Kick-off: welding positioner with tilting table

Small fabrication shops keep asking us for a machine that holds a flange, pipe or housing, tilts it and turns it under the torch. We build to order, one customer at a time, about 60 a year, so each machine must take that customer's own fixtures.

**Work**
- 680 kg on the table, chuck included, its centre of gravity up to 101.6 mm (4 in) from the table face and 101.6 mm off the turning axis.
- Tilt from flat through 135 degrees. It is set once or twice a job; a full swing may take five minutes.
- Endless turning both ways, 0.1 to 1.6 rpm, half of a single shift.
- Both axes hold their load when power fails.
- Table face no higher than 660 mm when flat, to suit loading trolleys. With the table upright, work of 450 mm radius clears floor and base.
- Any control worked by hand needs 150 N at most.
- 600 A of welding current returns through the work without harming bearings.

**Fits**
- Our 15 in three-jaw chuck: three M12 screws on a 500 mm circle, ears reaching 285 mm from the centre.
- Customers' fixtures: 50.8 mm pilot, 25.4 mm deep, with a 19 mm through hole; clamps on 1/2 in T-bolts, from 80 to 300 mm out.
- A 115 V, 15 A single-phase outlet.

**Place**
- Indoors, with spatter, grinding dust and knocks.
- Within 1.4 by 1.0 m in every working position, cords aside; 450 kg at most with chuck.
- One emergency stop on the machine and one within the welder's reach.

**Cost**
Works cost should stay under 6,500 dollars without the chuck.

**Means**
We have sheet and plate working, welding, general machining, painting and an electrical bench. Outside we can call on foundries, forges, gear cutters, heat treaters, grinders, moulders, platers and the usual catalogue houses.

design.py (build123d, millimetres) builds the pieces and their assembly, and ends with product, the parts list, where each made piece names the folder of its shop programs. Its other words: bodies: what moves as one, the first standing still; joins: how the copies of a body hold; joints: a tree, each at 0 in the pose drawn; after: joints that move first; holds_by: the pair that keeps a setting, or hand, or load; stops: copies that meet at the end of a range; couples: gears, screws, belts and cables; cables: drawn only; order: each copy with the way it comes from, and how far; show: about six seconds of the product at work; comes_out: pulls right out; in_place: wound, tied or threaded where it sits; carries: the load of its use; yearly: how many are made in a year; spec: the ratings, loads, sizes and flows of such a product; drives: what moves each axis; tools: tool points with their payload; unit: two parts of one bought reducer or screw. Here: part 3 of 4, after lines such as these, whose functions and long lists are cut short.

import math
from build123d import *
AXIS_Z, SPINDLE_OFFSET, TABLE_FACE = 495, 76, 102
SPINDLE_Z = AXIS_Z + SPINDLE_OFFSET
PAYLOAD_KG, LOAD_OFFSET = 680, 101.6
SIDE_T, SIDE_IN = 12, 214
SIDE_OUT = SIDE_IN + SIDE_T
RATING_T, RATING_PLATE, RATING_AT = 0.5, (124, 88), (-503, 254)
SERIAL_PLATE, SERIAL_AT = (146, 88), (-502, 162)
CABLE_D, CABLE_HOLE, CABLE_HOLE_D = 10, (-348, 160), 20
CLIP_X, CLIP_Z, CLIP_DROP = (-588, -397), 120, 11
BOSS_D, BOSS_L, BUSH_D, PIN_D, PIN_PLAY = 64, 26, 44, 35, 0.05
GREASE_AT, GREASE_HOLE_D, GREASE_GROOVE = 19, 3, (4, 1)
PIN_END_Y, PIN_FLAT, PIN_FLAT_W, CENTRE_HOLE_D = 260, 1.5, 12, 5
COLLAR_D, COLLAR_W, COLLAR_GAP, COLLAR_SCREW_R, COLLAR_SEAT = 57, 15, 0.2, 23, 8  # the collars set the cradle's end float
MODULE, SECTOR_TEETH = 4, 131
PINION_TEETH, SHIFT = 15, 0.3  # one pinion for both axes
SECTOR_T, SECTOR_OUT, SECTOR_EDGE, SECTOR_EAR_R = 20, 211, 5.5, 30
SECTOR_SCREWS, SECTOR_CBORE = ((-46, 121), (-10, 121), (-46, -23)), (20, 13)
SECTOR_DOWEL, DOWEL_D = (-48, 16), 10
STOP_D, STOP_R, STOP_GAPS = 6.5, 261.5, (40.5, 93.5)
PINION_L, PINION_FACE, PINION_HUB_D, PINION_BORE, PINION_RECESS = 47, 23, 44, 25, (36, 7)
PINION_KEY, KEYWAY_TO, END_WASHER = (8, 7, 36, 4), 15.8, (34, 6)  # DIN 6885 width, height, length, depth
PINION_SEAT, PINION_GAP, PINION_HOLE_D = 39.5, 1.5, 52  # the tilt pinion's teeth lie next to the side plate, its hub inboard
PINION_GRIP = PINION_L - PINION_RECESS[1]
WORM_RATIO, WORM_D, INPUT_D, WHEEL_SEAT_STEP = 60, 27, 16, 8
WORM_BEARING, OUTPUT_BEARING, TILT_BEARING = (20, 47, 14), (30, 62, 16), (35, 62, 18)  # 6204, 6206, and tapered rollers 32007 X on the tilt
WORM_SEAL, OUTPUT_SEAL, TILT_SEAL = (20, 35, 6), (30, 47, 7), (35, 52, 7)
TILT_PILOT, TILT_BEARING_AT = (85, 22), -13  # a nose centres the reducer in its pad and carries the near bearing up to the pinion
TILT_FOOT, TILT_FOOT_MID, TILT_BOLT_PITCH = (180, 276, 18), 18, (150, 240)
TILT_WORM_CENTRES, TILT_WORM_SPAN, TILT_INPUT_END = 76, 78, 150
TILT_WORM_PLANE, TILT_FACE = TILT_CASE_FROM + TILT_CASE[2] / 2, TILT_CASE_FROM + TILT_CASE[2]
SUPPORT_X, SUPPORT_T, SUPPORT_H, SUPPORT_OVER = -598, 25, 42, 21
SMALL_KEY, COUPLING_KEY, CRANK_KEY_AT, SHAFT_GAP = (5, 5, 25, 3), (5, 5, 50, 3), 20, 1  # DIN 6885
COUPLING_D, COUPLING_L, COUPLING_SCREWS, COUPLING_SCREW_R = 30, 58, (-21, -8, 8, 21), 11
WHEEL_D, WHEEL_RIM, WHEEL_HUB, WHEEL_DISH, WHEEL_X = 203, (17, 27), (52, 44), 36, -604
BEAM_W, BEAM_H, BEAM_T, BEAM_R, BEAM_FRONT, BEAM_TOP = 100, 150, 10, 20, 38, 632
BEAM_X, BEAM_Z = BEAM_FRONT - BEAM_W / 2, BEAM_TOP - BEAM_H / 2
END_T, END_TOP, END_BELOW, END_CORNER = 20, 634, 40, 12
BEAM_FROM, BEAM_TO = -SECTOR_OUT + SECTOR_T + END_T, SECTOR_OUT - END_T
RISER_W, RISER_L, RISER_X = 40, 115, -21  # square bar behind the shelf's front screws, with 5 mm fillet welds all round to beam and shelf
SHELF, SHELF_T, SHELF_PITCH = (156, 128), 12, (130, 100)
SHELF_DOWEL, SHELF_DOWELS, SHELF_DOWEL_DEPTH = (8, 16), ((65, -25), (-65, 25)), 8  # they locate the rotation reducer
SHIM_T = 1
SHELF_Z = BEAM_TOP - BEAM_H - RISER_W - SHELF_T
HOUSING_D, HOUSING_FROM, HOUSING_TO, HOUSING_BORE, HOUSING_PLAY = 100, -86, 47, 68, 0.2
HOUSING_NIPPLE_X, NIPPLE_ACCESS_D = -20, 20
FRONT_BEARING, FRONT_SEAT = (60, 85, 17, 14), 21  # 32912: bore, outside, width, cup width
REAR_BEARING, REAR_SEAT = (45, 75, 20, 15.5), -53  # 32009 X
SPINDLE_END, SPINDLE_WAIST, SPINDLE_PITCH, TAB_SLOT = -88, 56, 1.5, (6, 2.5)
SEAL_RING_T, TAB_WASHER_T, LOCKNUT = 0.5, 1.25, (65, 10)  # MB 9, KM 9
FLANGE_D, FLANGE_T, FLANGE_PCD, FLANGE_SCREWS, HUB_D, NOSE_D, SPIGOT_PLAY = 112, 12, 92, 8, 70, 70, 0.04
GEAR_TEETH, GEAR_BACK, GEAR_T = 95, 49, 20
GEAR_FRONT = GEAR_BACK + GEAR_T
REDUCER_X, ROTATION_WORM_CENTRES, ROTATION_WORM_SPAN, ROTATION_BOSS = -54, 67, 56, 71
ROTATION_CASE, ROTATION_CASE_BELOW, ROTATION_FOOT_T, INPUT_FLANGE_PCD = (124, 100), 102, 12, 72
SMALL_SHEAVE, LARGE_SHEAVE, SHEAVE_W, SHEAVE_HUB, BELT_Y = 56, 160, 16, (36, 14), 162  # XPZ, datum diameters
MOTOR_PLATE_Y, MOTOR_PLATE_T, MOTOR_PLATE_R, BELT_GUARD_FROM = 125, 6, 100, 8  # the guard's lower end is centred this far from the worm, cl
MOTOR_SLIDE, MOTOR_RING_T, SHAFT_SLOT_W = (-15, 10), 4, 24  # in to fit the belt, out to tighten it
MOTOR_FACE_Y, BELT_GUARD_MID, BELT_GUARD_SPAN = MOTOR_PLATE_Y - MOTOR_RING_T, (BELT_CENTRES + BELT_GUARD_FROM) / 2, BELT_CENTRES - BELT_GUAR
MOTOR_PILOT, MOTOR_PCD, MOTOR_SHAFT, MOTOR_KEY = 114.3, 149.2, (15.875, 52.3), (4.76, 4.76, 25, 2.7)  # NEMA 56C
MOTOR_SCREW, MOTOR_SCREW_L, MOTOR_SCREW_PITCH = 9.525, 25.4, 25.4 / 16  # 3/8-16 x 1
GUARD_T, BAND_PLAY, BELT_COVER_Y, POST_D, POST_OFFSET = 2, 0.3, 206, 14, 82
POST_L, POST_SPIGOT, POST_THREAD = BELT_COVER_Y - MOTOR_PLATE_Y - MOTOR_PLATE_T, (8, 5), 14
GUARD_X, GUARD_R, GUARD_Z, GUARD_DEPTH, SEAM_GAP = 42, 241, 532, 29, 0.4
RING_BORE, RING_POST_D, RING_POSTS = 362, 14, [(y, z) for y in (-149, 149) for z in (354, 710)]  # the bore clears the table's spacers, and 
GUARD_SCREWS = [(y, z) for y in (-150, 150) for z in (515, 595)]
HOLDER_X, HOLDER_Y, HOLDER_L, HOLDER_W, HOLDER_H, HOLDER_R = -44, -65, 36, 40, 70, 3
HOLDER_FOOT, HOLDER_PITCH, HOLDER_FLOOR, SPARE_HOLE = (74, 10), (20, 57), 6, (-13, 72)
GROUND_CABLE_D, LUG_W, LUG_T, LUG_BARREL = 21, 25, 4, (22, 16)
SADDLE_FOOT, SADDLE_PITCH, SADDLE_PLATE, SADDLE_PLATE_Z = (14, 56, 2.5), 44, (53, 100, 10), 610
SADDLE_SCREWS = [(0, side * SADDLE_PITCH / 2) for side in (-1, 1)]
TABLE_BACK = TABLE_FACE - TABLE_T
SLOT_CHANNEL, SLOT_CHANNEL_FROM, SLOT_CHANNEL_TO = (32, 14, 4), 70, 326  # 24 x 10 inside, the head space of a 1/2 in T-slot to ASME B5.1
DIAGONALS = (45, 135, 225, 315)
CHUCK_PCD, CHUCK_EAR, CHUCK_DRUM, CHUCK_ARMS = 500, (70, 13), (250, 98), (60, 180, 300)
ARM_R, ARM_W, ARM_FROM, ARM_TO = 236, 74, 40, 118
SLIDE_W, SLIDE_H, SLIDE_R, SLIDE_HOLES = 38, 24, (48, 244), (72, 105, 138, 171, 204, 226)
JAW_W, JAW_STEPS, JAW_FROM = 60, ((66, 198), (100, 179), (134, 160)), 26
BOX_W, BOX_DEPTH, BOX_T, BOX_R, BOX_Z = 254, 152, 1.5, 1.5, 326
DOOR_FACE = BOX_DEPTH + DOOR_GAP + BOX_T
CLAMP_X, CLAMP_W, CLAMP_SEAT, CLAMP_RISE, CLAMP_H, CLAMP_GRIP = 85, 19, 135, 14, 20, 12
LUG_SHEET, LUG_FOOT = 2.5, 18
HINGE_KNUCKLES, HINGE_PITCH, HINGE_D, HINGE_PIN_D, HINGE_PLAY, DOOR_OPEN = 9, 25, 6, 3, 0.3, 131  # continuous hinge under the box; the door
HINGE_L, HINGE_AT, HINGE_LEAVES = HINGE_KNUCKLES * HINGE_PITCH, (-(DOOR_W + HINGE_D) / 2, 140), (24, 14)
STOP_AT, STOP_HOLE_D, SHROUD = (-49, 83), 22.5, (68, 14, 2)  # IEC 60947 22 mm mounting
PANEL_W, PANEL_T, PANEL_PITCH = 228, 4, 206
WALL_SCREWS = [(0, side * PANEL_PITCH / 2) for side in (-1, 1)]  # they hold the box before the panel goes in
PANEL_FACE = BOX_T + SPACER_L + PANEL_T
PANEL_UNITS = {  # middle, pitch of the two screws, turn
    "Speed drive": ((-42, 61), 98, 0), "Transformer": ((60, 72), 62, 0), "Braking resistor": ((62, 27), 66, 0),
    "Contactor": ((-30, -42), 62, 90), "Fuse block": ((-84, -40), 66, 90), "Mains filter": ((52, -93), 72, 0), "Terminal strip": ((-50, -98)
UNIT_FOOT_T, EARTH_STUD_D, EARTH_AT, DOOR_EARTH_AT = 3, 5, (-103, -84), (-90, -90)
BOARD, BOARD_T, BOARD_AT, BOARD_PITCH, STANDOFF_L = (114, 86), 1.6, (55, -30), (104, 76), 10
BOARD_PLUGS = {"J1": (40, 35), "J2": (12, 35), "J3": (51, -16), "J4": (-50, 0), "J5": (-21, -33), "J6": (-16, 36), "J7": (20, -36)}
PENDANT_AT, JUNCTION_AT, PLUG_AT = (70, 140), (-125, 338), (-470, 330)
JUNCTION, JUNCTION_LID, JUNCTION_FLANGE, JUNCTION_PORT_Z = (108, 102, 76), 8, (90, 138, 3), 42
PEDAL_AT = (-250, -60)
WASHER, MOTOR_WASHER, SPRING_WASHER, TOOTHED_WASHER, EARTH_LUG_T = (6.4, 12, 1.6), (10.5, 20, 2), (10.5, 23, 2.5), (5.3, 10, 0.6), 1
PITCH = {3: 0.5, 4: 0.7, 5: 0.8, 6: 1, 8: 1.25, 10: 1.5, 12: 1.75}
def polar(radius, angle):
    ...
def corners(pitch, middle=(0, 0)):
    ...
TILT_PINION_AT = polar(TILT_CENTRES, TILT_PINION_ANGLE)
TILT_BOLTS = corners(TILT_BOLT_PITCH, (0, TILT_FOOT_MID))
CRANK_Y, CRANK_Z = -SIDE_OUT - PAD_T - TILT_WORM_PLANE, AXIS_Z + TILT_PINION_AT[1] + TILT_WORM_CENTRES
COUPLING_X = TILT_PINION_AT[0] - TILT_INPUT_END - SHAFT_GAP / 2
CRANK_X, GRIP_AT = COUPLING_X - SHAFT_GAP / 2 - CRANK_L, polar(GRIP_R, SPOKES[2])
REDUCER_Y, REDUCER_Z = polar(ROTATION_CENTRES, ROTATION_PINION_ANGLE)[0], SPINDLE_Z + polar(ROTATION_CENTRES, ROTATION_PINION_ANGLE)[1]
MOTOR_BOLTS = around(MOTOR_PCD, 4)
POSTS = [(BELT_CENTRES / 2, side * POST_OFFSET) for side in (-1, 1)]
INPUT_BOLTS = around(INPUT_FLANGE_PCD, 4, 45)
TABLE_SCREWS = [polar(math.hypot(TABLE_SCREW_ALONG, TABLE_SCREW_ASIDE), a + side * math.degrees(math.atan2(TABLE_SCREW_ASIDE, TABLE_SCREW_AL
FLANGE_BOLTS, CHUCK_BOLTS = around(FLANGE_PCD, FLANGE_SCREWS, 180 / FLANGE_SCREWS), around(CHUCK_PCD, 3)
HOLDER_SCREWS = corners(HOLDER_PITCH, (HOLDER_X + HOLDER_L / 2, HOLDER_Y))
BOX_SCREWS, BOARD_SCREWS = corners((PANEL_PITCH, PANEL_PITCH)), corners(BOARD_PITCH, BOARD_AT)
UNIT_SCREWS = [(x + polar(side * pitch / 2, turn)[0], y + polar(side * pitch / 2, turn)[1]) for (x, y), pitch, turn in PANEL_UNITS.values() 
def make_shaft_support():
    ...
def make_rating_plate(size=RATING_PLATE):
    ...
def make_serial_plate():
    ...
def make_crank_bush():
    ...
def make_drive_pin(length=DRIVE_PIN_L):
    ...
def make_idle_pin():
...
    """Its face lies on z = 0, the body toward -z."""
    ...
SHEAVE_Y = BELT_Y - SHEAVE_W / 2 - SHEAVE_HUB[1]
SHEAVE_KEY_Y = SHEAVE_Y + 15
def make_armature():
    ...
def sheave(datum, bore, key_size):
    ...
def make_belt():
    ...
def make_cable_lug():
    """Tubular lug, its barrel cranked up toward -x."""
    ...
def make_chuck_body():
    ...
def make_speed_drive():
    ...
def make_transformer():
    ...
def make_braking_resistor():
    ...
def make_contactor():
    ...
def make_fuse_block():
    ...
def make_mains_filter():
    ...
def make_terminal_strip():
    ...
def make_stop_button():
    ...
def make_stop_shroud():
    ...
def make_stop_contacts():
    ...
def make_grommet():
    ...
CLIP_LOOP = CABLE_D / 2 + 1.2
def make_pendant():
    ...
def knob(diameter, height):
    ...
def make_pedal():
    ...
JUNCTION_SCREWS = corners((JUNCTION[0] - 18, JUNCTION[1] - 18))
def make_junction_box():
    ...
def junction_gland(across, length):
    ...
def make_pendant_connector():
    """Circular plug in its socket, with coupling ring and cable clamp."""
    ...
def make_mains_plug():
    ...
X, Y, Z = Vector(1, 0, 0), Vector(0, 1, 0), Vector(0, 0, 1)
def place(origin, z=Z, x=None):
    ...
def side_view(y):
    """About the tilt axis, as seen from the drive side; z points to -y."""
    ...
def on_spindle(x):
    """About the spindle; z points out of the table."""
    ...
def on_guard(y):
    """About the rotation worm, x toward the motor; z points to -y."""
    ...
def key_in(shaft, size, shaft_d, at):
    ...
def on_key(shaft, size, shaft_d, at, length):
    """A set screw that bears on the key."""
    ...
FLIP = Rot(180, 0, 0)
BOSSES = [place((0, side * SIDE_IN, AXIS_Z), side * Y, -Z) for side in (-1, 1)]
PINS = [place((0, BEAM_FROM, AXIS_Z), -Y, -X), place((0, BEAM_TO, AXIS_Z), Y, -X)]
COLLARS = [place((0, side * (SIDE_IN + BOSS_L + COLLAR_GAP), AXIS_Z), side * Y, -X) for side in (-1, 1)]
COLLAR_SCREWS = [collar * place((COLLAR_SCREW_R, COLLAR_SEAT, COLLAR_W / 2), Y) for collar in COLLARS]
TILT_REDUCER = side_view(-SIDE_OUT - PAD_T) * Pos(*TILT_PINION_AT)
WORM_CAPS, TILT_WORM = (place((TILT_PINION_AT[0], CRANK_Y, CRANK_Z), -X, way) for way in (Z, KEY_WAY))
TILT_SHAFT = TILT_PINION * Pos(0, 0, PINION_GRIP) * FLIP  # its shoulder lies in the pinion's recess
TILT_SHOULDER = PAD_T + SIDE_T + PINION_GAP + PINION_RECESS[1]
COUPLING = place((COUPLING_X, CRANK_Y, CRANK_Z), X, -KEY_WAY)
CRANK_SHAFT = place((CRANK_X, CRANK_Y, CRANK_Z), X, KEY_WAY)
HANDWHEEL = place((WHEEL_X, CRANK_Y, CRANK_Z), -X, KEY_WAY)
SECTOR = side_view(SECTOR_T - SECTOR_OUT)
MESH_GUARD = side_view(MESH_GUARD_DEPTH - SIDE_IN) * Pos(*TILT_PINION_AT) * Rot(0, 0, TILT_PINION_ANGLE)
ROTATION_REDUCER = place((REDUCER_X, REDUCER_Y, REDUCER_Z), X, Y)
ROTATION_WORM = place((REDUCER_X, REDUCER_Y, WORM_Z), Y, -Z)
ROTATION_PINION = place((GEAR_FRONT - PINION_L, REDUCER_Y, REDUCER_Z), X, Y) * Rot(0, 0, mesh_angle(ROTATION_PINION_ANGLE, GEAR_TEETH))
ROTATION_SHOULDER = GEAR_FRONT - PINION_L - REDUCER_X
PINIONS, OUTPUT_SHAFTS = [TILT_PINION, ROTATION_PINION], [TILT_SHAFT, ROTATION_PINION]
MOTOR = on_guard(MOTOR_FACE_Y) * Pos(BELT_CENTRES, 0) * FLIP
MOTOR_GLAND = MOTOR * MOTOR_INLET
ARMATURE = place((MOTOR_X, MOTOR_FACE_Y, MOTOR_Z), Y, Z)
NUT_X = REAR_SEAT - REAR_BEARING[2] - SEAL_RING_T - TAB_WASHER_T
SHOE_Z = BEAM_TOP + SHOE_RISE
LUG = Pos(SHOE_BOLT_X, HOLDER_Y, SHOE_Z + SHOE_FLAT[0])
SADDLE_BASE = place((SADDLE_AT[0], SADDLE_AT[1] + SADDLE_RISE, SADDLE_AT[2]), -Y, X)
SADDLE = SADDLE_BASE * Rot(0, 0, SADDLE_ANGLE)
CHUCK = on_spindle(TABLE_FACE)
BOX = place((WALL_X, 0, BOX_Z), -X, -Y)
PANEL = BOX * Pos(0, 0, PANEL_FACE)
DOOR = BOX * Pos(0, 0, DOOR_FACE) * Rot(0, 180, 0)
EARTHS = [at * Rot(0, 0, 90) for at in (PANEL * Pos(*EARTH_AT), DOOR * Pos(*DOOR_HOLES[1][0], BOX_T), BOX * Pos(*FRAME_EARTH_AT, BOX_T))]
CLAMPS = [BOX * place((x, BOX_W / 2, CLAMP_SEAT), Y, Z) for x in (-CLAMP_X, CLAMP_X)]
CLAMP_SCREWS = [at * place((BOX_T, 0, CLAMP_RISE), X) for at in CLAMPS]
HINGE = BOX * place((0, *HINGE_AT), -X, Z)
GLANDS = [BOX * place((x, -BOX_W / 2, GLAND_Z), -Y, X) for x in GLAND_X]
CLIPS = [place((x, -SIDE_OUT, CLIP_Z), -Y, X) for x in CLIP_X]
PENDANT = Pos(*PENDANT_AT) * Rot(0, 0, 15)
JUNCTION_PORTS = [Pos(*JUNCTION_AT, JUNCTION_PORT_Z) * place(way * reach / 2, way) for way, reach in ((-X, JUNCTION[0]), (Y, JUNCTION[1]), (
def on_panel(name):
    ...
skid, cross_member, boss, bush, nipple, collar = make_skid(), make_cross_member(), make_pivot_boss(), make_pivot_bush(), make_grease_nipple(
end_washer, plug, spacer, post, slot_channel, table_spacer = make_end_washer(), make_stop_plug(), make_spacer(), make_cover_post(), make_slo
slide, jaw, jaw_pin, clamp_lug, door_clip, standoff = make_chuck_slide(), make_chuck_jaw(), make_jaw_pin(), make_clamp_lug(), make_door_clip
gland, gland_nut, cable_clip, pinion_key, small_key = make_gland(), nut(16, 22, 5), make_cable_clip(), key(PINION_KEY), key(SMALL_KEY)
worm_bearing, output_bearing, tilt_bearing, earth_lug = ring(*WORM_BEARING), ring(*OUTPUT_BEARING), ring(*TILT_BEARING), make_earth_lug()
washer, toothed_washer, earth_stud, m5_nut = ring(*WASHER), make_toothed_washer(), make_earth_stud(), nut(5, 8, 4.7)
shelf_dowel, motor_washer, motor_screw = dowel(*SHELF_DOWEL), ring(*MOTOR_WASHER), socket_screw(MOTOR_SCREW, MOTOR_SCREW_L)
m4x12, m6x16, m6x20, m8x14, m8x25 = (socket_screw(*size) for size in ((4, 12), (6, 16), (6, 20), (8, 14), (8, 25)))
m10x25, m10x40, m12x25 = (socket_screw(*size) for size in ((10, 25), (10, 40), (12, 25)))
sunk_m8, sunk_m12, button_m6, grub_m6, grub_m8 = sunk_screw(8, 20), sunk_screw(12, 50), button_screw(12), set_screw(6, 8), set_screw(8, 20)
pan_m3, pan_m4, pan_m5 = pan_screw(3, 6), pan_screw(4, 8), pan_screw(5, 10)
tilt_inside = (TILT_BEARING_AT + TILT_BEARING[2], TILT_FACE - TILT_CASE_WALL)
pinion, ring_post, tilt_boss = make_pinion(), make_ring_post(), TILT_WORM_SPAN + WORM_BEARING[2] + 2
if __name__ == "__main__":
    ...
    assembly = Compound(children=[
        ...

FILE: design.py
        MESH_GUARD * make_mesh_band(),  # Mesh band-1
        place((SUPPORT_X + SUPPORT_T, CRANK_Y, CRANK_Z), -X, Y) * make_shaft_support(),  # Shaft support-1
        place((RATING_AT[0], -SIDE_OUT, RATING_AT[1]), -Y, X) * make_rating_plate(),  # Rating plate-1
        place((SERIAL_AT[0], -SIDE_OUT, SERIAL_AT[1]), -Y, X) * make_serial_plate(),  # Serial plate-1
        *[at * boss for at in BOSSES],  # Pivot boss
        *[at * bush for at in BOSSES],  # Pivot bush
        *[at * place((BOSS_D / 2, 0, GREASE_AT), X, Y) * nipple for at in BOSSES],  # Grease nipple
        PINS[0] * make_drive_pin(),  # Drive pin-1
        PINS[1] * make_idle_pin(),  # Idle pin-1
        *[at * place((PIN_D / 2 - PIN_FLAT + 20, 0, END_T / 2), X) * grub_m8 for at in PINS],  # Pin set screw
        *[at * collar for at in COLLARS],  # Collar
        *[at * m6x20 for at in COLLAR_SCREWS],  # Collar screw

        TILT_REDUCER * make_tilt_case(),  # Tilt reducer case-1
        TILT_REDUCER * Pos(0, 0, TILT_FACE) * make_tilt_cover(),  # Tilt reducer cover-1
        WORM_CAPS * Pos(0, 0, tilt_boss) * worm_cap(2, True),  # Tilt input cap-1
        WORM_CAPS * FLIP * Pos(0, 0, tilt_boss) * worm_cap(2, False),  # Tilt worm cap-1
        *[TILT_WORM * end * Pos(0, 0, TILT_WORM_SPAN) * worm_bearing for end in (Pos(), FLIP)],  # Tilt worm bearing
        *[TILT_REDUCER * Pos(0, 0, z) * tilt_bearing for z in (TILT_BEARING_AT, tilt_inside[1])],  # Tilt output bearing
        TILT_WORM * Pos(0, 0, tilt_boss + 5) * lip_seal(WORM_SEAL),  # Tilt worm seal-1
        TILT_REDUCER * Pos(0, 0, TILT_SEAL[2] - TILT_PILOT[1]) * FLIP * lip_seal(TILT_SEAL),  # Tilt output seal-1
        TILT_WORM * worm(TILT_WORM_SPAN, TILT_INPUT_END, COUPLING_KEY, TILT_PINION_AT[0] - COUPLING_X),  # Tilt worm-1
        TILT_REDUCER * Pos(0, 0, TILT_WORM_PLANE) * worm_wheel(TILT_WORM_CENTRES, TILT_BEARING),  # Tilt worm wheel-1
        TILT_SHAFT * output_shaft(TILT_BEARING, *(TILT_SHOULDER + z for z in tilt_inside)),  # Tilt output shaft-1
        *[TILT_REDUCER * Pos(x, y, TILT_FOOT[2]) * m10x40 for x, y in TILT_BOLTS],  # Foot screw
        *[at * pinion for at in PINIONS],  # Pinion
        *[key_in(at, PINION_KEY, PINION_BORE, PINION_KEY_AT) * pinion_key for at in OUTPUT_SHAFTS],  # Pinion key
        *[at * Pos(0, 0, PINION_GRIP) * end_washer for at in OUTPUT_SHAFTS],  # End washer
        *[at * Pos(0, 0, PINION_GRIP + END_WASHER[1]) * sunk_m8 for at in OUTPUT_SHAFTS],  # Pinion screw
        key_in(CRANK_SHAFT, COUPLING_KEY, INPUT_D, COUPLING_X - CRANK_X) * key(COUPLING_KEY),  # Coupling key-1
        COUPLING * make_coupling(),  # Coupling-1
        *[COUPLING * place((COUPLING_SCREW_R, 5, z), Y) * m4x12 for z in COUPLING_SCREWS],  # Coupling screw
        place((SUPPORT_X, CRANK_Y, CRANK_Z), X) * make_crank_bush(),  # Crank bush-1
        CRANK_SHAFT * make_crank_shaft(),  # Crank shaft-1
        key_in(CRANK_SHAFT, SMALL_KEY, INPUT_D, CRANK_KEY_AT) * small_key,  # Small key-1
        HANDWHEEL * make_handwheel(),  # Handwheel-1
        on_key(CRANK_SHAFT, SMALL_KEY, INPUT_D, CRANK_KEY_AT, 8) * grub_m6,  # Hub set screw-1
        HANDWHEEL * Pos(*GRIP_AT, WHEEL_DISH + WHEEL_RIM[1]) * make_grip(),  # Grip-1

        Pos(BEAM_X, 0, BEAM_Z) * make_beam(),  # Beam-1
        side_view(BEAM_FROM) * make_drive_end(),  # Drive end-1
        side_view(BEAM_TO + END_T) * make_idle_end(),  # Idle end-1
        on_spindle(0) * make_spindle_housing(),  # Spindle housing-1
        Pos(HOUSING_NIPPLE_X, 0, SPINDLE_Z + HOUSING_D / 2) * nipple,  # Grease nipple-3
        place((RISER_X, REDUCER_Y, SHELF_Z + SHELF_T + RISER_W / 2), -Y, X) * make_riser(),  # Riser-1
        Pos(REDUCER_X, REDUCER_Y, SHELF_Z) * make_shelf(),  # Shelf-1
        *[Pos(REDUCER_X + x, REDUCER_Y + y, SHELF_Z + SHELF_DOWEL_DEPTH - SHELF_DOWEL[1]) * shelf_dowel for x, y in SHELF_DOWELS],  # Shelf dowel
        SECTOR * make_sector(),  # Sector-1
        *[SECTOR * Pos(*polar(STOP_R, gap * 360 / SECTOR_TEETH)) * plug for gap in STOP_GAPS],  # Stop plug
        *[SECTOR * Pos(x, y, SECTOR_T - SECTOR_CBORE[1]) * m12x25 for x, y in SECTOR_SCREWS],  # Sector screw
        SECTOR * Pos(*SECTOR_DOWEL, -END_T) * dowel(DOWEL_D, SECTOR_T + END_T),  # Dowel-1
        on_spindle(FRONT_SEAT) * bearing_cup(FRONT_BEARING),  # Front cup-1
        on_spindle(FRONT_SEAT) * bearing_cone(FRONT_BEARING),  # Front cone-1
        on_spindle(REAR_SEAT) * FLIP * bearing_cup(REAR_BEARING),  # Rear cup-1
        on_spindle(REAR_SEAT) * FLIP * bearing_cone(REAR_BEARING),  # Rear cone-1
        on_spindle(COLLAR_TO) * make_v_ring(),  # Spindle seal-1
        on_spindle(NUT_X + TAB_WASHER_T) * ring(REAR_BEARING[0] + 0.2, REAR_BEARING[1] - 0.6, SEAL_RING_T),  # Sealing ring-1
        on_spindle(NUT_X) * make_tab_washer(),  # Tab washer-1
        on_spindle(NUT_X) * FLIP * make_locknut(),  # Locknut-1
        on_spindle(0) * make_spindle(),  # Spindle-1
        on_spindle(GEAR_BACK) * make_bull_gear(),  # Bull gear-1
        *[on_spindle(GEAR_FRONT + FLANGE_T) * Pos(*at) * m8x25 for at in FLANGE_BOLTS],  # Flange screw
        place((GUARD_X, 0, GUARD_Z), X, Y) * make_guard_disc(),  # Guard disc-1
        place((GUARD_X, 0, GUARD_Z), X, Y) * make_guard_band(),  # Guard band-1
        *[place((BEAM_FRONT, y, z), X) * spacer for y, z in GUARD_SCREWS],  # Spacer
        *[place((GUARD_X, y, z), X) * button_m6 for y, z in GUARD_SCREWS],  # Guard screw
        place((GUARD_X + GUARD_DEPTH, 0, GUARD_Z), X, Y) * make_guard_ring(),  # Guard ring-1
        *[place((GUARD_X + GUARD_T, y, z), X) * ring_post for y, z in RING_POSTS],  # Ring post
        *[place((GUARD_X, y, z), -X) * button_m6 for y, z in RING_POSTS],  # Guard screw

        ROTATION_REDUCER * make_rotation_case(),  # Rotation reducer case-1
        ROTATION_REDUCER * Pos(0, 0, ROTATION_CASE[1] / 2) * make_rotation_cover(),  # Rotation reducer cover-1
        ROTATION_WORM * Pos(0, 0, ROTATION_BOSS) * make_input_flange(),  # Rotation input flange-1
        ROTATION_WORM * FLIP * Pos(0, 0, ROTATION_BOSS) * worm_cap(1, False),  # Rotation worm cap-1
        *[ROTATION_WORM * end * Pos(0, 0, ROTATION_WORM_SPAN) * worm_bearing for end in (Pos(), FLIP)],  # Rotation worm bearing
        *[ROTATION_REDUCER * end * Pos(0, 0, ROTATION_INSIDE) * output_bearing for end in (Pos(), FLIP)],  # Rotation output bearing
        ROTATION_WORM * Pos(0, 0, ROTATION_BOSS + 2) * lip_seal(WORM_SEAL),  # Rotation worm seal-1
        ROTATION_REDUCER * Pos(0, 0, ROTATION_CASE[1] / 2 + 4) * lip_seal(OUTPUT_SEAL),  # Rotation output seal-1
        ROTATION_WORM * worm(ROTATION_WORM_SPAN, BELT_Y + SHEAVE_W / 2 + 2 - REDUCER_Y, SMALL_KEY, SHEAVE_KEY_Y - REDUCER_Y),  # Rotation worm-1
        ROTATION_REDUCER * worm_wheel(ROTATION_WORM_CENTRES, OUTPUT_BEARING),  # Rotation worm wheel-1
        ROTATION_PINION * output_shaft(OUTPUT_BEARING, ROTATION_SHOULDER - ROTATION_INSIDE, ROTATION_SHOULDER + ROTATION_INSIDE),  # Rotation output shaft-1
        Pos(REDUCER_X, REDUCER_Y, SHELF_Z - SHIM_T) * make_shim(),  # Shim-1
        *[Pos(x, y, SHELF_Z - SHIM_T - ROTATION_FOOT_T) * FLIP * m10x25 for x, y in corners(SHELF_PITCH, (REDUCER_X, REDUCER_Y))],  # Shelf screw
        on_guard(MOTOR_PLATE_Y + MOTOR_PLATE_T) * make_motor_plate(),  # Motor plate-1
        *[on_guard(MOTOR_PLATE_Y + MOTOR_PLATE_T) * Pos(*at) * FLIP * m8x14 for at in MOTOR_PLATE_BOLTS],  # Plate screw
        MOTOR * make_motor(),  # Motor-1
        ARMATURE * make_armature(),  # Armature-1
        MOTOR * make_motor_ring(),  # Motor ring-1
        *[MOTOR * Pos(*at, MOTOR_RING_T + MOTOR_PLATE_T) * motor_washer for at in MOTOR_BOLTS],  # Motor washer
        *[MOTOR * Pos(*at, MOTOR_RING_T + MOTOR_PLATE_T + MOTOR_WASHER[2]) * motor_screw for at in MOTOR_BOLTS],  # Motor screw
        key_in(ARMATURE, MOTOR_KEY, MOTOR_SHAFT[0], SHEAVE_KEY_Y - MOTOR_FACE_Y) * key(MOTOR_KEY),  # Motor key-1
        key_in(ROTATION_WORM, SMALL_KEY, INPUT_D, SHEAVE_KEY_Y - REDUCER_Y) * small_key,  # Small key-2
        ARMATURE * Pos(0, 0, SHEAVE_Y - MOTOR_FACE_Y) * sheave(SMALL_SHEAVE, MOTOR_SHAFT[0], MOTOR_KEY),  # Small sheave-1
        ROTATION_WORM * Pos(0, 0, SHEAVE_Y - REDUCER_Y) * sheave(LARGE_SHEAVE, INPUT_D, SMALL_KEY),  # Large sheave-1
        on_key(ARMATURE, MOTOR_KEY, MOTOR_SHAFT[0], SHEAVE_Y + SHEAVE_HUB[1] / 2 - MOTOR_FACE_Y, 8) * grub_m6,  # Hub set screw-2
        on_key(ROTATION_WORM, SMALL_KEY, INPUT_D, SHEAVE_Y + SHEAVE_HUB[1] / 2 - REDUCER_Y, 8) * grub_m6,  # Hub set screw-3
        on_guard(BELT_Y) * make_belt(),  # Belt-1
        *[on_guard(MOTOR_PLATE_Y + MOTOR_PLATE_T) * Pos(*at) * FLIP * post for at in POSTS],  # Cover post
        on_guard(BELT_COVER_Y + GUARD_T) * make_belt_cover(),  # Belt cover-1
        on_guard(BELT_COVER_Y + GUARD_T) * make_belt_band(),  # Belt band-1
        *[on_guard(BELT_COVER_Y + GUARD_T) * Pos(*at) * FLIP * button_m6 for at in POSTS],  # Cover screw

        place((HOLDER_X, HOLDER_Y, BEAM_TOP), X, Y) * make_shoe_holder(),  # Shoe holder-1
        place((SHOE_X, HOLDER_Y, SHOE_Z), X, Y) * make_ground_shoe(),  # Ground shoe-1
        place((HOLDER_X + HOLDER_FLOOR, HOLDER_Y, SHOE_Z), X, Y) * make_shoe_spring(),  # Shoe spring-1
        *[Pos(x, y, BEAM_TOP + HOLDER_FOOT[1]) * washer for x, y in HOLDER_SCREWS],  # Holder washer
        *[Pos(x, y, BEAM_TOP + HOLDER_FOOT[1] + WASHER[2]) * m6x20 for x, y in HOLDER_SCREWS],  # Holder screw
        LUG * make_cable_lug(),  # Cable lug-1
        LUG * Pos(0, 0, LUG_T) * ring(*SPRING_WASHER),  # Lug washer-1
        LUG * Pos(0, 0, LUG_T + SPRING_WASHER[2]) * hex_bolt(10, 20, 16, 6.4),  # Lug bolt-1
        SADDLE_BASE * make_saddle_plate(),  # Saddle plate-1
        SADDLE * make_cable_saddle(),  # Cable saddle-1
        *[SADDLE * Pos(*at, SADDLE_FOOT[2]) * button_m6 for at in SADDLE_SCREWS],  # Saddle screw

        on_spindle(TABLE_BACK) * make_table(),  # Table-1
        *[on_spindle(TABLE_BACK - SLOT_CHANNEL[1]) * Rot(0, 0, turn) * place((SLOT_CHANNEL_FROM, 0, 0), X, Y) * slot_channel for turn in DIAGONALS],  # Slot channel
        *[on_spindle(GEAR_FRONT) * Pos(*at) * table_spacer for at in TABLE_SCREWS],  # Table spacer
        *[on_spindle(TABLE_FACE) * Pos(*at) * sunk_m12 for at in TABLE_SCREWS],  # Table screw
        CHUCK * make_chuck_body(),  # Chuck body-1
        *[CHUCK * Rot(0, 0, turn) * slide for turn in CHUCK_ARMS],  # Chuck slide
        *[CHUCK * Rot(0, 0, turn) * jaw for turn in CHUCK_ARMS],  # Chuck jaw
        *[CHUCK * Rot(0, 0, turn) * place((SLIDE_HOLES[1], JAW_W / 2, ARM_TO + SLIDE_H / 2), Y) * jaw_pin for turn in CHUCK_ARMS],  # Jaw pin
        *[CHUCK * Pos(*at, CHUCK_EAR[1]) * m12x25 for at in CHUCK_BOLTS],  # Chuck screw

        BOX * make_control_box(),  # Control box-1
        *[at * clamp_lug for at in CLAMPS],  # Clamp lug
        *[BOX * Pos(*at, BOX_T) * spacer for at in BOX_SCREWS],  # Panel spacer
        *[BOX * Pos(*at, BOX_T) * button_m6 for at in WALL_SCREWS],  # Wall screw
        HINGE * make_box_leaf(),  # Box leaf-1
        HINGE * make_door_leaf(),  # Door leaf-1
        HINGE * Pos(0, 0, -HINGE_L / 2) * dowel(HINGE_PIN_D, HINGE_L),  # Hinge pin-1
        PANEL * Pos(0, 0, -PANEL_T) * make_panel(),  # Panel-1
        *[PANEL * Pos(*at) * m6x16 for at in BOX_SCREWS],  # Box screw
        on_panel("Speed drive") * make_speed_drive(),  # Speed drive-1
        on_panel("Transformer") * make_transformer(),  # Transformer-1
        on_panel("Braking resistor") * make_braking_resistor(),  # Braking resistor-1
        on_panel("Contactor") * make_contactor(),  # Contactor-1
        on_panel("Fuse block") * make_fuse_block(),  # Fuse block-1
        on_panel("Mains filter") * make_mains_filter(),  # Mains filter-1
        on_panel("Terminal strip") * make_terminal_strip(),  # Terminal strip-1
        *[PANEL * Pos(*at, UNIT_FOOT_T) * pan_m4 for at in UNIT_SCREWS],  # Unit screw
        *[PANEL * Pos(*at) * standoff for at in BOARD_SCREWS],  # Board standoff
        PANEL * Pos(*BOARD_AT, STANDOFF_L) * make_relay_board(),  # Relay board-1
        *[PANEL * Pos(*at, STANDOFF_L + BOARD_T) * pan_m3 for at in BOARD_SCREWS],  # Board screw
        *[at * gland for at in (*GLANDS, MOTOR_GLAND)],  # Gland
        *[at * FLIP * Pos(0, 0, BOX_T) * gland_nut for at in GLANDS],  # Gland nut
        DOOR * make_door(),  # Door-1
        DOOR * Pos(0, 0, BOX_T) * make_door_gasket(),  # Door gasket-1

        *[at * Pos(0, 0, -sheet) * earth_stud for at, sheet in zip(EARTHS, (PANEL_T, BOX_T))],  # Earth stud
        *[at * earth_lug for at in EARTHS],  # Earth lug
        *[at * Pos(0, 0, EARTH_LUG_T) * toothed_washer for at in EARTHS],  # Toothed washer
        *[at * Pos(0, 0, EARTH_LUG_T + TOOTHED_WASHER[2]) * m5_nut for at in EARTHS[:2]],  # Earth nut
        EARTHS[2] * Pos(0, 0, EARTH_LUG_T + TOOTHED_WASHER[2]) * pan_m5,  # Earth screw-1
        BOX * Pos(*STOP_AT, DOOR_FACE) * make_stop_shroud(),  # Stop shroud-1
        BOX * Pos(*STOP_AT, DOOR_FACE + SHROUD[2]) * make_stop_button(),  # Stop button-1
        BOX * Pos(*STOP_AT, DOOR_FACE - BOX_T) * make_stop_contacts(),  # Stop contacts-1
        *[at * Pos(0, 0, CLIP_WEB) * door_clip for at in CLAMPS],  # Door clip
        *[at * pan_m5 for at in CLAMP_SCREWS],  # Clip screw
        *[at * place((-LUG_SHEET, 0, CLAMP_RISE), -X, Y) * m5_nut for at in CLAMPS],  # Clip nut
        place((CABLE_HOLE[0], -SIDE_IN, CABLE_HOLE[1]), -Y) * make_grommet(),  # Grommet-1
        *[at * cable_clip for at in CLIPS],  # Cable clip
        *[at * Pos(0, 0, 1.6) * pan_m5 for at in CLIPS],  # Clip screw
        PENDANT * make_pendant(),  # Pendant-1
        PENDANT * Pos(66, 0, 56) * knob(32, 18),  # Speed knob-1
        PENDANT * Pos(22, 0, 56) * knob(30, 22),  # Pendant stop-1
        *[PENDANT * Pos(x, 0, 56) * knob(24, 14) for x in (-20, -60)],  # Pendant selector
        Pos(*PEDAL_AT) * make_pedal(),  # Pedal-1
        Pos(*JUNCTION_AT) * make_junction_box(),  # Junction box-1
        *[Pos(*JUNCTION_AT) * Pos(*at, JUNCTION[2]) * pan_m4 for at in JUNCTION_SCREWS],  # Junction lid screw
        JUNCTION_PORTS[0] * junction_gland(34, 28),  # Supply gland-1
        JUNCTION_PORTS[1] * junction_gland(24, 28),  # Pedal gland-1
        JUNCTION_PORTS[2] * make_pendant_connector(),  # Pendant connector-1
        place((*PLUG_AT, 19), -X, Y) * make_mains_plug(),  # Mains plug-1
    ])


# ---------------------------------------------------------------- product
PAINT, BLACK, STEEL, ZINC, BRONZE = "#c4c29c paint", "black paint", "steel", "zinc steel", "bronze"
S235, S355, DC01, C45, ALLOY = "mild steel S235", "structural steel S355", "steel DC01", "steel C45", "alloy steel 42CrMo4"
STAINLESS, ALUMINIUM = "stainless steel 304", "aluminium 5052-H32"
TIN_BRONZE, PHENOLIC, CASE_HARDENING = "phosphor bronze", "phenolic laminate", "case-hardening steel 16MnCr5"
TILT_UNIT = "worm gearbox 60:1, 76 mm centres, self-locking, foot and 85 mm pilot on its output side, steel output shaft on tapered rollers 32007 X"
ROTATION_UNIT = "worm gearbox 60:1, 67 mm centres, self-locking, with input flange"
MOTOR_UNIT = "permanent-magnet DC motor 90 V 373 W 1750 rpm, fan-cooled, NEMA 56C"
CHUCK_UNIT = "15 in three-jaw gripper chuck"
PENDANT_UNIT = "pendant 24 V with speed knob, direction and start/rapid selectors and emergency stop"
JUNCTION_UNIT = "junction box with two glands and a socket for the pendant"


def copies(name, count, first=1):
    return [f"{name}-{k}" for k in range(first, first + count)]


def made(name, material, finish, **more):
    return {name: {"folder": name.lower().replace(" ", "_"), "material": material, "finish": finish, **more}}


def bought(name, what, finish=None, material=None, grams=None, threads=None):
    more = {"finish": finish, "material": material, "grams": grams, "threads": threads}
    return {name: {"bought": what, **{k: v for k, v in more.items() if v}}}


def thread(d, start, end, male=False, pitch=None):
    return {"male": male, "d": d, "pitch": pitch or PITCH[d], "from": list(start), "to": list(end)}


def put(names, way, travel):
    return {"put": [names] if isinstance(names, str) else names, "from": [round(v, 6) for v in way], "travel": travel}


def group(name, steps, way, travel):
    return [{"group": name, "steps": steps}, put("@" + name, way, travel)]


def way_of(location, axis=Z):
    return (location * Pos(axis)).position - location.position


def spot(location, *point):
    return tuple((location * Pos(*point)).position)


def cable(d, finish, *runs):
    """runs: a body's name, then its points, and so on."""
    body, points = "frame", []
    for item in runs:
        if isinstance(item, str):
            body = item
        else:
            points.append((body, Vector(item)))
    heading = lambda k: sum(((b[1] - a[1]).normalized() for a, b in zip(points[max(k - 1, 0):k + 1], points[max(k - 1, 0) + 1:k + 2])), Vector()).normalized()
    return {"d": d, "finish": finish, "through": [[body, [round(v, 1) for v in p], [round(v, 3) for v in heading(k)]] for k, (body, p) in enumerate(points)]}


def wire(d, finish, start, end, rise, via=()):
    """A lead in the control box that arches from one terminal to the next; heights from the panel."""
    middle = via or [((start[0] + end[0]) / 2, (start[1] + end[1]) / 2)]
    lift = lambda p: (p[0], p[1], p[2] + 3 * d)
    return cable(d, finish, *(spot(PANEL, *p) for p in (start, lift(start), *((x, y, rise) for x, y in middle), lift(end), end)))


def terminal(name, x, y, z):
    middle, _, turn = PANEL_UNITS[name]
    return spot(Pos(*middle) * Rot(0, 0, turn), x, y, z)


def header(name):
    return BOARD_AT[0] + BOARD_PLUGS[name][0], BOARD_AT[1] + BOARD_PLUGS[name][1], STANDOFF_L + BOARD_T


def through_gland(k):
    """From below the box to inside it."""
    return [spot(GLANDS[k], 0, 0, z) for z in (40, 25, 0, -10)]


def coil(middle, across, along, turns, step, start):
    return [tuple(Vector(middle) + Vector(across) * polar(1, a)[0] + Vector(along) * polar(1, a)[1] + Vector(step) * ((a - start) / 360)) for a in range(start, start + round(360 * turns) + 1, 45)]


def tie(middle, across, along, turns, step, angle):
    """A cable tie round all turns of a coil, at that angle."""
    count = math.floor(turns - angle / 360)
    centre, heading = (Vector(across) * polar(1, a)[0] + Vector(along) * polar(1, a)[1] for a in (angle, angle + 90))
    wide, thin = Vector(step) * (count / 2 + 0.6), heading.cross(Vector(step)).normalized() * (CABLE_D / 2 + 3)
    return cable(3, "white plastic", *coil(Vector(middle) + centre + Vector(step) * (count / 2 + angle / 360), wide, thin, 1, (0, 0, 0), 0))


TILT_BOX = ["Tilt reducer case-1", "Tilt reducer cover-1", "Tilt input cap-1", "Tilt worm cap-1", *copies("Tilt worm bearing", 2), *copies("Tilt output bearing", 2), "Tilt worm seal-1", "Tilt output seal-1"]
ROTATION_BOX = ["Rotation reducer case-1", "Rotation reducer cover-1", "Rotation input flange-1", "Rotation worm cap-1", *copies("Rotation worm bearing", 2), *copies("Rotation output bearing", 2),
                "Rotation worm seal-1", "Rotation output seal-1"]
JUNCTION_PARTS = ["Junction box-1", "Supply gland-1", "Pedal gland-1", "Pendant connector-1"]
CHUCK_PARTS = ["Chuck body-1", *copies("Chuck slide", 3), *copies("Chuck jaw", 3), *copies("Jaw pin", 3)]
PENDANT_PARTS = ["Pendant-1", "Speed knob-1", "Pendant stop-1", *copies("Pendant selector", 2)]
SIDES, EARTH_STACK = ("Drive plate-1", "Idle plate-1"), ("Earth lug", "Toothed washer", "Earth nut")
CLIP_Y, CLIP_CABLE_Z = -SIDE_OUT - CLIP_LOOP, CLIP_Z - CLIP_DROP
DOOR_HEIGHT = DOOR_FACE - PANEL_FACE
CRANK_RATIO = WORM_RATIO * SECTOR_TEETH / PINION_TEETH
TILT_MOMENT = round(PAYLOAD_KG * 9.81 * math.hypot(TABLE_FACE + LOAD_OFFSET, SPINDLE_OFFSET + LOAD_OFFSET) / 1000)  # N m, with the off-centre load turned away from the tilt axis
CLAMP_SCREW_OUT, CLIP_OFF = 10 / PITCH[5] * 360, 30
MAINS_COIL = ((-570, 340, 140), (160, 0, 0), (0, -62, 122), 3.625, (-7, 12, 2))
PENDANT_COIL = ((48, -22, 72), (180, 0, 0), (0, 160, 40), 5.25, (-9, 11, 2))
MOTOR_RUN = [*through_gland(2)[::-1], (-650, -110, 136), (-620, -160, 146), (-612, -215, 134), *((x, CLIP_Y, CLIP_CABLE_Z) for x in (CLIP_X[0] - 6, CLIP_X[0] + 20, CLIP_X[1] - 20, CLIP_X[1] + 6)),
             (-362, -252, 124), (CABLE_HOLE[0], -250, CABLE_HOLE[1] - 4), (CABLE_HOLE[0], -SIDE_OUT, CABLE_HOLE[1]), (CABLE_HOLE[0], -SIDE_IN + 20, CABLE_HOLE[1]),
             (-340, -120, 110), (-338, -10, 76), (-335, 120, 66), (-318, 190, 100), (-295, 190, 175), (-275, 125, 205), (-255, 60, 160), (-228, 12, 158),  # slack for the whole tilt
             "cradle", *(spot(MOTOR_GLAND, 0, 0, z) for z in (75, 30, 0, -12))]
CABLE_TIES = (((-54, -44, 720), (0, 34, 0), (0, 0, 30)), ((-24, -18, 708), (10, -10, 0), (0, 0, 24)), ((-203, 6, 630), (29, 0, 0), (0, 16, 22)))

product = {
    "name": "Welding positioner",
    "yearly": 60,
    "pieces": {
        **made("Drive plate", S235, PAINT), **made("Idle plate", S235, PAINT), **made("Skid", S235, PAINT), **made("Cross member", S235, PAINT),
        **made("Deck", S235, PAINT), **made("Rear wall", S235, PAINT), **made("Front wall", S235, PAINT), **made("Reducer pad", S235, PAINT), **made("Shaft support", S235, PAINT),
        **made("Rating plate", ALUMINIUM, "aluminium"), **made("Serial plate", ALUMINIUM, "aluminium"),
        **made("Pivot boss", S355, PAINT), **made("Pivot bush", TIN_BRONZE, BRONZE), **made("Crank bush", TIN_BRONZE, BRONZE),
        **made("Drive pin", C45, PAINT), **made("Idle pin", C45, PAINT), **made("Crank shaft", C45, PAINT),
        **made("Pinion", ALLOY, "blackened steel"), **made("End washer", C45, "blackened steel"),
        **made("Sector", ALLOY, PAINT), **made("Stop plug", ALLOY, PAINT),
        **made("Beam", S355, PAINT), **made("Drive end", S355, PAINT), **made("Idle end", S355, PAINT), **made("Spindle housing", S355, PAINT), **made("Riser", S235, PAINT), **made("Shelf", S235, PAINT),
        **made("Spindle", C45, STEEL, threads=[thread(REAR_BEARING[0], (0, 0, THREAD_TO - 3), (0, 0, SPINDLE_END), True, SPINDLE_PITCH)]), **made("Bull gear", ALLOY, STEEL),
        **made("Mesh cover", DC01, PAINT), **made("Mesh band", DC01, PAINT), **made("Guard ring", DC01, PAINT), **made("Ring post", S235, PAINT),
        **made("Guard disc", DC01, PAINT), **made("Guard band", DC01, PAINT), **made("Spacer", S235, PAINT), **made("Panel spacer", S235, BLACK, folder="spacer"), **made("Shim", DC01, STEEL),
        **made("Motor plate", S235, PAINT), **made("Motor ring", S235, PAINT), **made("Belt cover", DC01, PAINT), **made("Belt band", DC01, PAINT),
        **made("Cover post", S235, PAINT, threads=[thread(6, (0, 0, POST_L), (0, 0, POST_L - POST_THREAD))]),
        **made("Shoe holder", PHENOLIC, "black plastic"), **made("Ground shoe", "copper", "copper"), **made("Shoe spring", "spring steel", STEEL), **made("Saddle plate", S235, PAINT),
        **made("Table", S235, PAINT), **made("Slot channel", S235, PAINT), **made("Table spacer", S235, PAINT),
        **made("Control box", DC01, BLACK), **made("Door", DC01, BLACK), **made("Door gasket", "foam", "black foam"), **made("Clamp lug", DC01, BLACK), **made("Door clip", STAINLESS, "stainless steel"),
        **made("Panel", S235, ZINC), **made("Relay board", "FR4", "green"),

        **bought("Tilt reducer case", TILT_UNIT, PAINT, "cast iron", 19000), **bought("Tilt reducer cover", TILT_UNIT, PAINT, "cast iron", 2600),
        **bought("Tilt input cap", TILT_UNIT, PAINT, "cast iron", 300), **bought("Tilt worm cap", TILT_UNIT, PAINT, "cast iron", 340),
        **bought("Tilt worm bearing", TILT_UNIT, STEEL, "steel", 110), **bought("Tilt output bearing", TILT_UNIT, STEEL, "steel", 230),
        **bought("Tilt worm seal", TILT_UNIT, "black rubber", "rubber NBR", 8), **bought("Tilt output seal", TILT_UNIT, "black rubber", "rubber NBR", 14),
        **bought("Tilt worm", TILT_UNIT, STEEL, CASE_HARDENING, 820),
        **bought("Tilt worm wheel", TILT_UNIT, BRONZE, "bronze", 2100), **bought("Tilt output shaft", TILT_UNIT, STEEL, ALLOY, 2080, [thread(8, (0, 0, PINION_SEAT), (0, 0, PINION_SEAT - 18))]),
        **bought("Rotation reducer case", ROTATION_UNIT, PAINT, "cast iron", 7000), **bought("Rotation reducer cover", ROTATION_UNIT, PAINT, "cast iron", 1100),
        **bought("Rotation input flange", ROTATION_UNIT, PAINT, "cast iron", 350, [thread(8, (x, y, INPUT_FLANGE_T), (x, y, 0)) for x, y in INPUT_BOLTS]),
        **bought("Rotation worm cap", ROTATION_UNIT, PAINT, "cast iron", 330),
        **bought("Rotation worm bearing", ROTATION_UNIT, STEEL, "steel", 110), **bought("Rotation output bearing", ROTATION_UNIT, STEEL, "steel", 200),
        **bought("Rotation worm seal", ROTATION_UNIT, "black rubber", "rubber NBR", 8), **bought("Rotation output seal", ROTATION_UNIT, "black rubber", "rubber NBR", 14),
        **bought("Rotation worm", ROTATION_UNIT, STEEL, CASE_HARDENING, 620),
        **bought("Rotation worm wheel", ROTATION_UNIT, BRONZE, "bronze", 1620), **bought("Rotation output shaft", ROTATION_UNIT, STEEL, ALLOY, 1060, [thread(8, (0, 0, PINION_SEAT), (0, 0, PINION_SEAT - 18))]),
        **bought("Motor", MOTOR_UNIT, PAINT, "steel", 8200,
                 [*(thread(MOTOR_SCREW, (x, y, 0), (x, y, -16), pitch=MOTOR_SCREW_PITCH) for x, y in MOTOR_BOLTS), thread(16, spot(MOTOR_INLET), spot(MOTOR_INLET, 0, 0, -12), pitch=1.5)]),
        **bought("Motor screw", "socket head cap screw 3/8-16 x 1", "blackened steel", "steel", 20, [thread(MOTOR_SCREW, (0, 0, 0), (0, 0, -MOTOR_SCREW_L), True, MOTOR_SCREW_PITCH)]),
        **bought("Armature", MOTOR_UNIT, "copper", "steel", 3600),
        **bought("Small sheave", "V-belt sheave SPZ 56, bore 5/8 in", "blackened steel", "cast iron", 320, [thread(6, (SHEAVE_HUB[0] / 2, 0, SHEAVE_HUB[1] / 2), (10.5, 0, SHEAVE_HUB[1] / 2))]),
        **bought("Large sheave", "V-belt sheave SPZ 160, bore 16", "blackened steel", "cast iron", 1500, [thread(6, (SHEAVE_HUB[0] / 2, 0, SHEAVE_HUB[1] / 2), (10.5, 0, SHEAVE_HUB[1] / 2))]),
        **bought("Belt", "V-belt XPZ 722", "black rubber", "rubber", 45),
        **bought("Front cup", "cup of tapered roller bearing 32912", STEEL, "steel", 95), **bought("Front cone", "cone of tapered roller bearing 32912", STEEL, "steel", 185),
        **bought("Rear cup", "cup of tapered roller bearing 32009 X", STEEL, "steel", 120), **bought("Rear cone", "cone of tapered roller bearing 32009 X", STEEL, "steel", 220),
        **bought("Spindle seal", "V-ring seal VA-100", "black rubber", "rubber NBR", 14), **bought("Sealing ring", "steel sealing ring for 32009 X", ZINC, "steel", 11),
        **bought("Tab washer", "tab washer MB 9", STEEL, "steel", 15),
        **bought("Locknut", "bearing locknut KM 9", "blackened steel", "steel", 120, [thread(REAR_BEARING[0], (0, 0, 0), (0, 0, LOCKNUT[1]), pitch=SPINDLE_PITCH)]),
        **bought("Collar", "clamp collar 35 x 57 x 15", PAINT, "steel", 180, [thread(6, (COLLAR_SCREW_R, -0.8, COLLAR_W / 2), (COLLAR_SCREW_R, -16, COLLAR_W / 2))]),
        **bought("Coupling", "rigid clamp coupling 16 x 30 x 58, with keyway", PAINT, "steel", 200, [thread(4, (COUPLING_SCREW_R, -0.6, z), (COUPLING_SCREW_R, -8, z)) for z in COUPLING_SCREWS]),
        **bought("Handwheel", "dished aluminium handwheel 203, bore 16 with keyway", "aluminium", "aluminium", 1150,
                 [thread(6, (WHEEL_HUB[0] / 2, 0, HUB_SCREW_AT), (10.5, 0, HUB_SCREW_AT)), thread(8, (*GRIP_AT, WHEEL_DISH + WHEEL_RIM[1]), (*GRIP_AT, WHEEL_DISH + WHEEL_RIM[1] - 16))]),
        **bought("Grip", "revolving grip M8", "black plastic", "bakelite", 70, [thread(8, (0, 0, 0), (0, 0, -12), True)]),
        **bought("Grease nipple", "grease nipple DIN 71412 A M6", ZINC, "steel", 3, [thread(6, (0, 0, 0), (0, 0, -5.5), True)]),
        **bought("Deck nut", "square nut 1/2-13", PAINT, "steel", 30),
        **bought("Box leaf", "continuous hinge 225 x 1.5, cranked leaf", BLACK, "steel", 80), **bought("Door leaf", "continuous hinge 225 x 1.5, flat leaf", BLACK, "steel", 50),
        **bought("Hinge pin", "stainless hinge pin 3 x 225", "stainless steel", STAINLESS, 13),
        **bought("Pinion key", "parallel key DIN 6885 A 8 x 7 x 36, 42CrMo4", STEEL, "steel", 15), **bought("Small key", "parallel key DIN 6885 A 5 x 5 x 25", STEEL, "steel", 5),
        **bought("Motor key", "parallel key 3/16 in x 25", STEEL, "steel", 4), **bought("Coupling key", "parallel key DIN 6885 A 5 x 5 x 50", STEEL, "steel", 10),
        **bought("Cable saddle", "two-hole saddle clamp for 21 mm cable, rubber-lined", ZINC, "steel", 25), **bought("Saddle screw", "ISO7380 M6x12"),
        **bought("Cable lug", "copper cable lug 120 mm2 M10, cranked", "tin", "copper", 75), **bought("Lug washer", "conical spring washer DIN 6796 10", ZINC, "steel", 6),
        **bought("Chuck body", CHUCK_UNIT, "#9a9ca6 paint", "cast iron", 31200), **bought("Chuck slide", CHUCK_UNIT, "blackened steel", "steel", 1650),
        **bought("Chuck jaw", CHUCK_UNIT, "blackened steel", "steel", 1900), **bought("Jaw pin", CHUCK_UNIT, ZINC, "steel", 40),
        **bought("Speed drive", "thyristor DC drive 115 V AC to 90 V DC 6 A, 9 A for a minute, with isolated speed and inhibit inputs", "green plastic", "aluminium", 360),
        **bought("Transformer", "control transformer 115 V to 20 V 20 VA, with thermal fuse", "dark grey paint", "steel", 620),
        **bought("Braking resistor", "aluminium-clad braking resistor 10 ohm 50 W", "gold", "aluminium", 45),
        **bought("Contactor", "two-pole contactor 12 A with auxiliary contact, coil 24 V DC", "grey plastic", "PA6", 240),
        **bought("Fuse block", "fuse block with 10 x 38 fuse 10 A", "black plastic", "bakelite", 40),
        **bought("Mains filter", "mains filter 250 V 10 A", "tin", "steel", 110), **bought("Terminal strip", "five-way barrier terminal strip 20 A", "black plastic", "bakelite", 40),
        **bought("Board standoff", "hexagon standoff M3 x 10, male and female", "brass", "brass", 2, [thread(3, (0, 0, 0), (0, 0, -5), True), thread(3, (0, 0, STANDOFF_L), (0, 0, STANDOFF_L - 7))]),
        **bought("Earth lug", "ring terminal M5", "tin", "copper", 1), **bought("Toothed washer", "toothed lock washer DIN 6797 A 5.3", ZINC, "steel", 0.2),
        **bought("Stop button", "emergency stop button 40 mm, twist to release", "#d02818 plastic", "PA6", 45, [thread(22, (0, 0, 0), (0, 0, -16), True, 1.5)]),
        **bought("Stop contacts", "switch block 24 V 6 A, normally closed, with its ring nut", "black plastic", "PA6", 35, [thread(22, (0, 0, 0), (0, 0, -16), pitch=1.5)]),
        **bought("Stop shroud", "yellow guard ring 68 mm for an emergency stop", "#e8c020 plastic", "ABS", 11),
        **bought("Gland nut", "gland locknut M16 x 1.5", "black plastic", "PA6", 2, [thread(16, (0, 0, 0), (0, 0, 5), pitch=1.5)]),
        **bought("Grommet", "rubber grommet for a 20 mm hole", "black rubber", "rubber", 4), **bought("Cable clip", "P-clip 10 mm", ZINC, "steel", 5),
        **bought("Pendant", PENDANT_UNIT, "#d8961e plastic", "ABS", 420), **bought("Speed knob", PENDANT_UNIT, "aluminium", "aluminium", 20),
        **bought("Pendant stop", PENDANT_UNIT, "#d02818 plastic", "PA6", 20), **bought("Pendant selector", PENDANT_UNIT, "black plastic", "PA6", 15),
        **bought("Pedal", "foot switch 24 V, forward, stop, reverse", BLACK, "aluminium", 700),
        **bought("Junction box", JUNCTION_UNIT, "black plastic", "ABS", 260, [thread(4, (x, y, JUNCTION[2]), (x, y, JUNCTION[2] - 10)) for x, y in JUNCTION_SCREWS]),
        **bought("Junction lid screw", "ISO7045 M4x8"), **bought("Supply gland", JUNCTION_UNIT, "aluminium", "aluminium", 40),
        **bought("Pedal gland", JUNCTION_UNIT, "aluminium", "aluminium", 20), **bought("Pendant connector", JUNCTION_UNIT, "#4a4836 paint", "aluminium", 90),
        **bought("Mains plug", "mains plug NEMA 5-15P 125 V 15 A", "white plastic", "PA6", 70),
        **bought("Gland", "GLAND M16"), **bought("Dowel", "ISO2338 10x40"), **bought("Shelf dowel", "ISO2338 8x16"), **bought("Earth stud", "STUD M5x12"), **bought("Earth nut", "ISO4032 M5"), **bought("Lug bolt", "ISO4017 M10x20"),
        **bought("Foot screw", "ISO4762 M10x40", PAINT), **bought("Sector screw", "ISO4762 M12x25", PAINT), **bought("Collar screw", "ISO4762 M6x20"), **bought("Coupling screw", "ISO4762 M4x12"),
        **bought("Pin set screw", "ISO4026 M8x20"), **bought("Hub set screw", "ISO4026 M6x8"), **bought("Pinion screw", "ISO10642 M8x20"), **bought("Flange screw", "ISO4762 M8x25"),
        **bought("Guard screw", "ISO7380 M6x12"), **bought("Cover screw", "ISO7380 M6x12"), **bought("Shelf screw", "ISO4762 M10x25"), **bought("Plate screw", "ISO4762 M8x14"),
        **bought("Motor washer", "ISO7089 M10"), **bought("Holder screw", "ISO4762 M6x20"), **bought("Table screw", "ISO10642 M12x50"), **bought("Chuck screw", "ISO4762 M12x25"),
        **bought("Box screw", "ISO4762 M6x16"), **bought("Unit screw", "ISO7045 M4x8"), **bought("Board screw", "ISO7045 M3x6"), **bought("Holder washer", "ISO7089 M6"), **bought("Clip screw", "ISO7045 M5x10"),
        **bought("Clip nut", "ISO4032 M5"), **bought("Earth screw", "ISO7045 M5x10"), **bought("Wall screw", "ISO7380 M6x12"),
    },
    "bodies": {
        "frame": ["Drive plate-1"],
        "cradle": ["Beam-1", "Drive end-1", "Idle end-1", "Spindle housing-1", "Riser-1", "Shelf-1", "Sector-1", *copies("Stop plug", 2), *copies("Sector screw", 3), "Dowel-1",
                   "Drive pin-1", "Idle pin-1", *copies("Pin set screw", 2), *copies("Collar", 2), *copies("Collar screw", 2), "Front cup-1", "Rear cup-1", "Spindle seal-1", "Grease nipple-3",
                   "Guard disc-1", "Guard band-1", *copies("Spacer", 4), *copies("Guard screw", 8), "Guard ring-1", *copies("Ring post", 4), *ROTATION_BOX, "Shim-1", *copies("Shelf dowel", 2), *copies("Shelf screw", 4),
                   "Motor plate-1", *copies("Plate screw", 4), "Motor-1", "Motor ring-1", "Gland-4", *copies("Motor washer", 4), *copies("Motor screw", 4), "Belt-1", *copies("Cover post", 2), "Belt cover-1", "Belt band-1", *copies("Cover screw", 2),
                   "Shoe holder-1", "Ground shoe-1", "Shoe spring-1", *copies("Holder washer", 4), *copies("Holder screw", 4), "Cable lug-1", "Lug washer-1", "Lug bolt-1",
                   "Saddle plate-1", "Cable saddle-1", *copies("Saddle screw", 2)],
        "table": ["Table-1", *copies("Slot channel", 4), *copies("Table spacer", 8), *copies("Table screw", 8), "Bull gear-1", "Spindle-1", *copies("Flange screw", 8),
                  "Front cone-1", "Rear cone-1", "Sealing ring-1", "Tab washer-1", "Locknut-1", *CHUCK_PARTS, *copies("Chuck screw", 3)],
        "tilt pinion": ["Tilt worm wheel-1", "Tilt output shaft-1", "Pinion-1", "Pinion key-1", "End washer-1", "Pinion screw-1"],
        "crank": ["Tilt worm-1", "Coupling key-1", "Coupling-1", *copies("Coupling screw", 4), "Crank shaft-1", "Small key-1", "Handwheel-1", "Hub set screw-1", "Grip-1"],
        "rotation pinion": ["Rotation worm wheel-1", "Rotation output shaft-1", "Pinion-2", "Pinion key-2", "End washer-2", "Pinion screw-2"],
        "rotation worm": ["Rotation worm-1", "Small key-2", "Large sheave-1", "Hub set screw-3"],
        "armature": ["Armature-1", "Motor key-1", "Small sheave-1", "Hub set screw-2"],
        "door": ["Door-1", "Door leaf-1", "Door gasket-1", "Earth stud-2", *(f"{name}-2" for name in EARTH_STACK), "Stop shroud-1", "Stop button-1", "Stop contacts-1"],
        **{f"{body} {k}": [f"{name}-{k}"] for body, name in (("clip", "Door clip"), ("clip screw", "Clip screw")) for k in (1, 2)},
    },
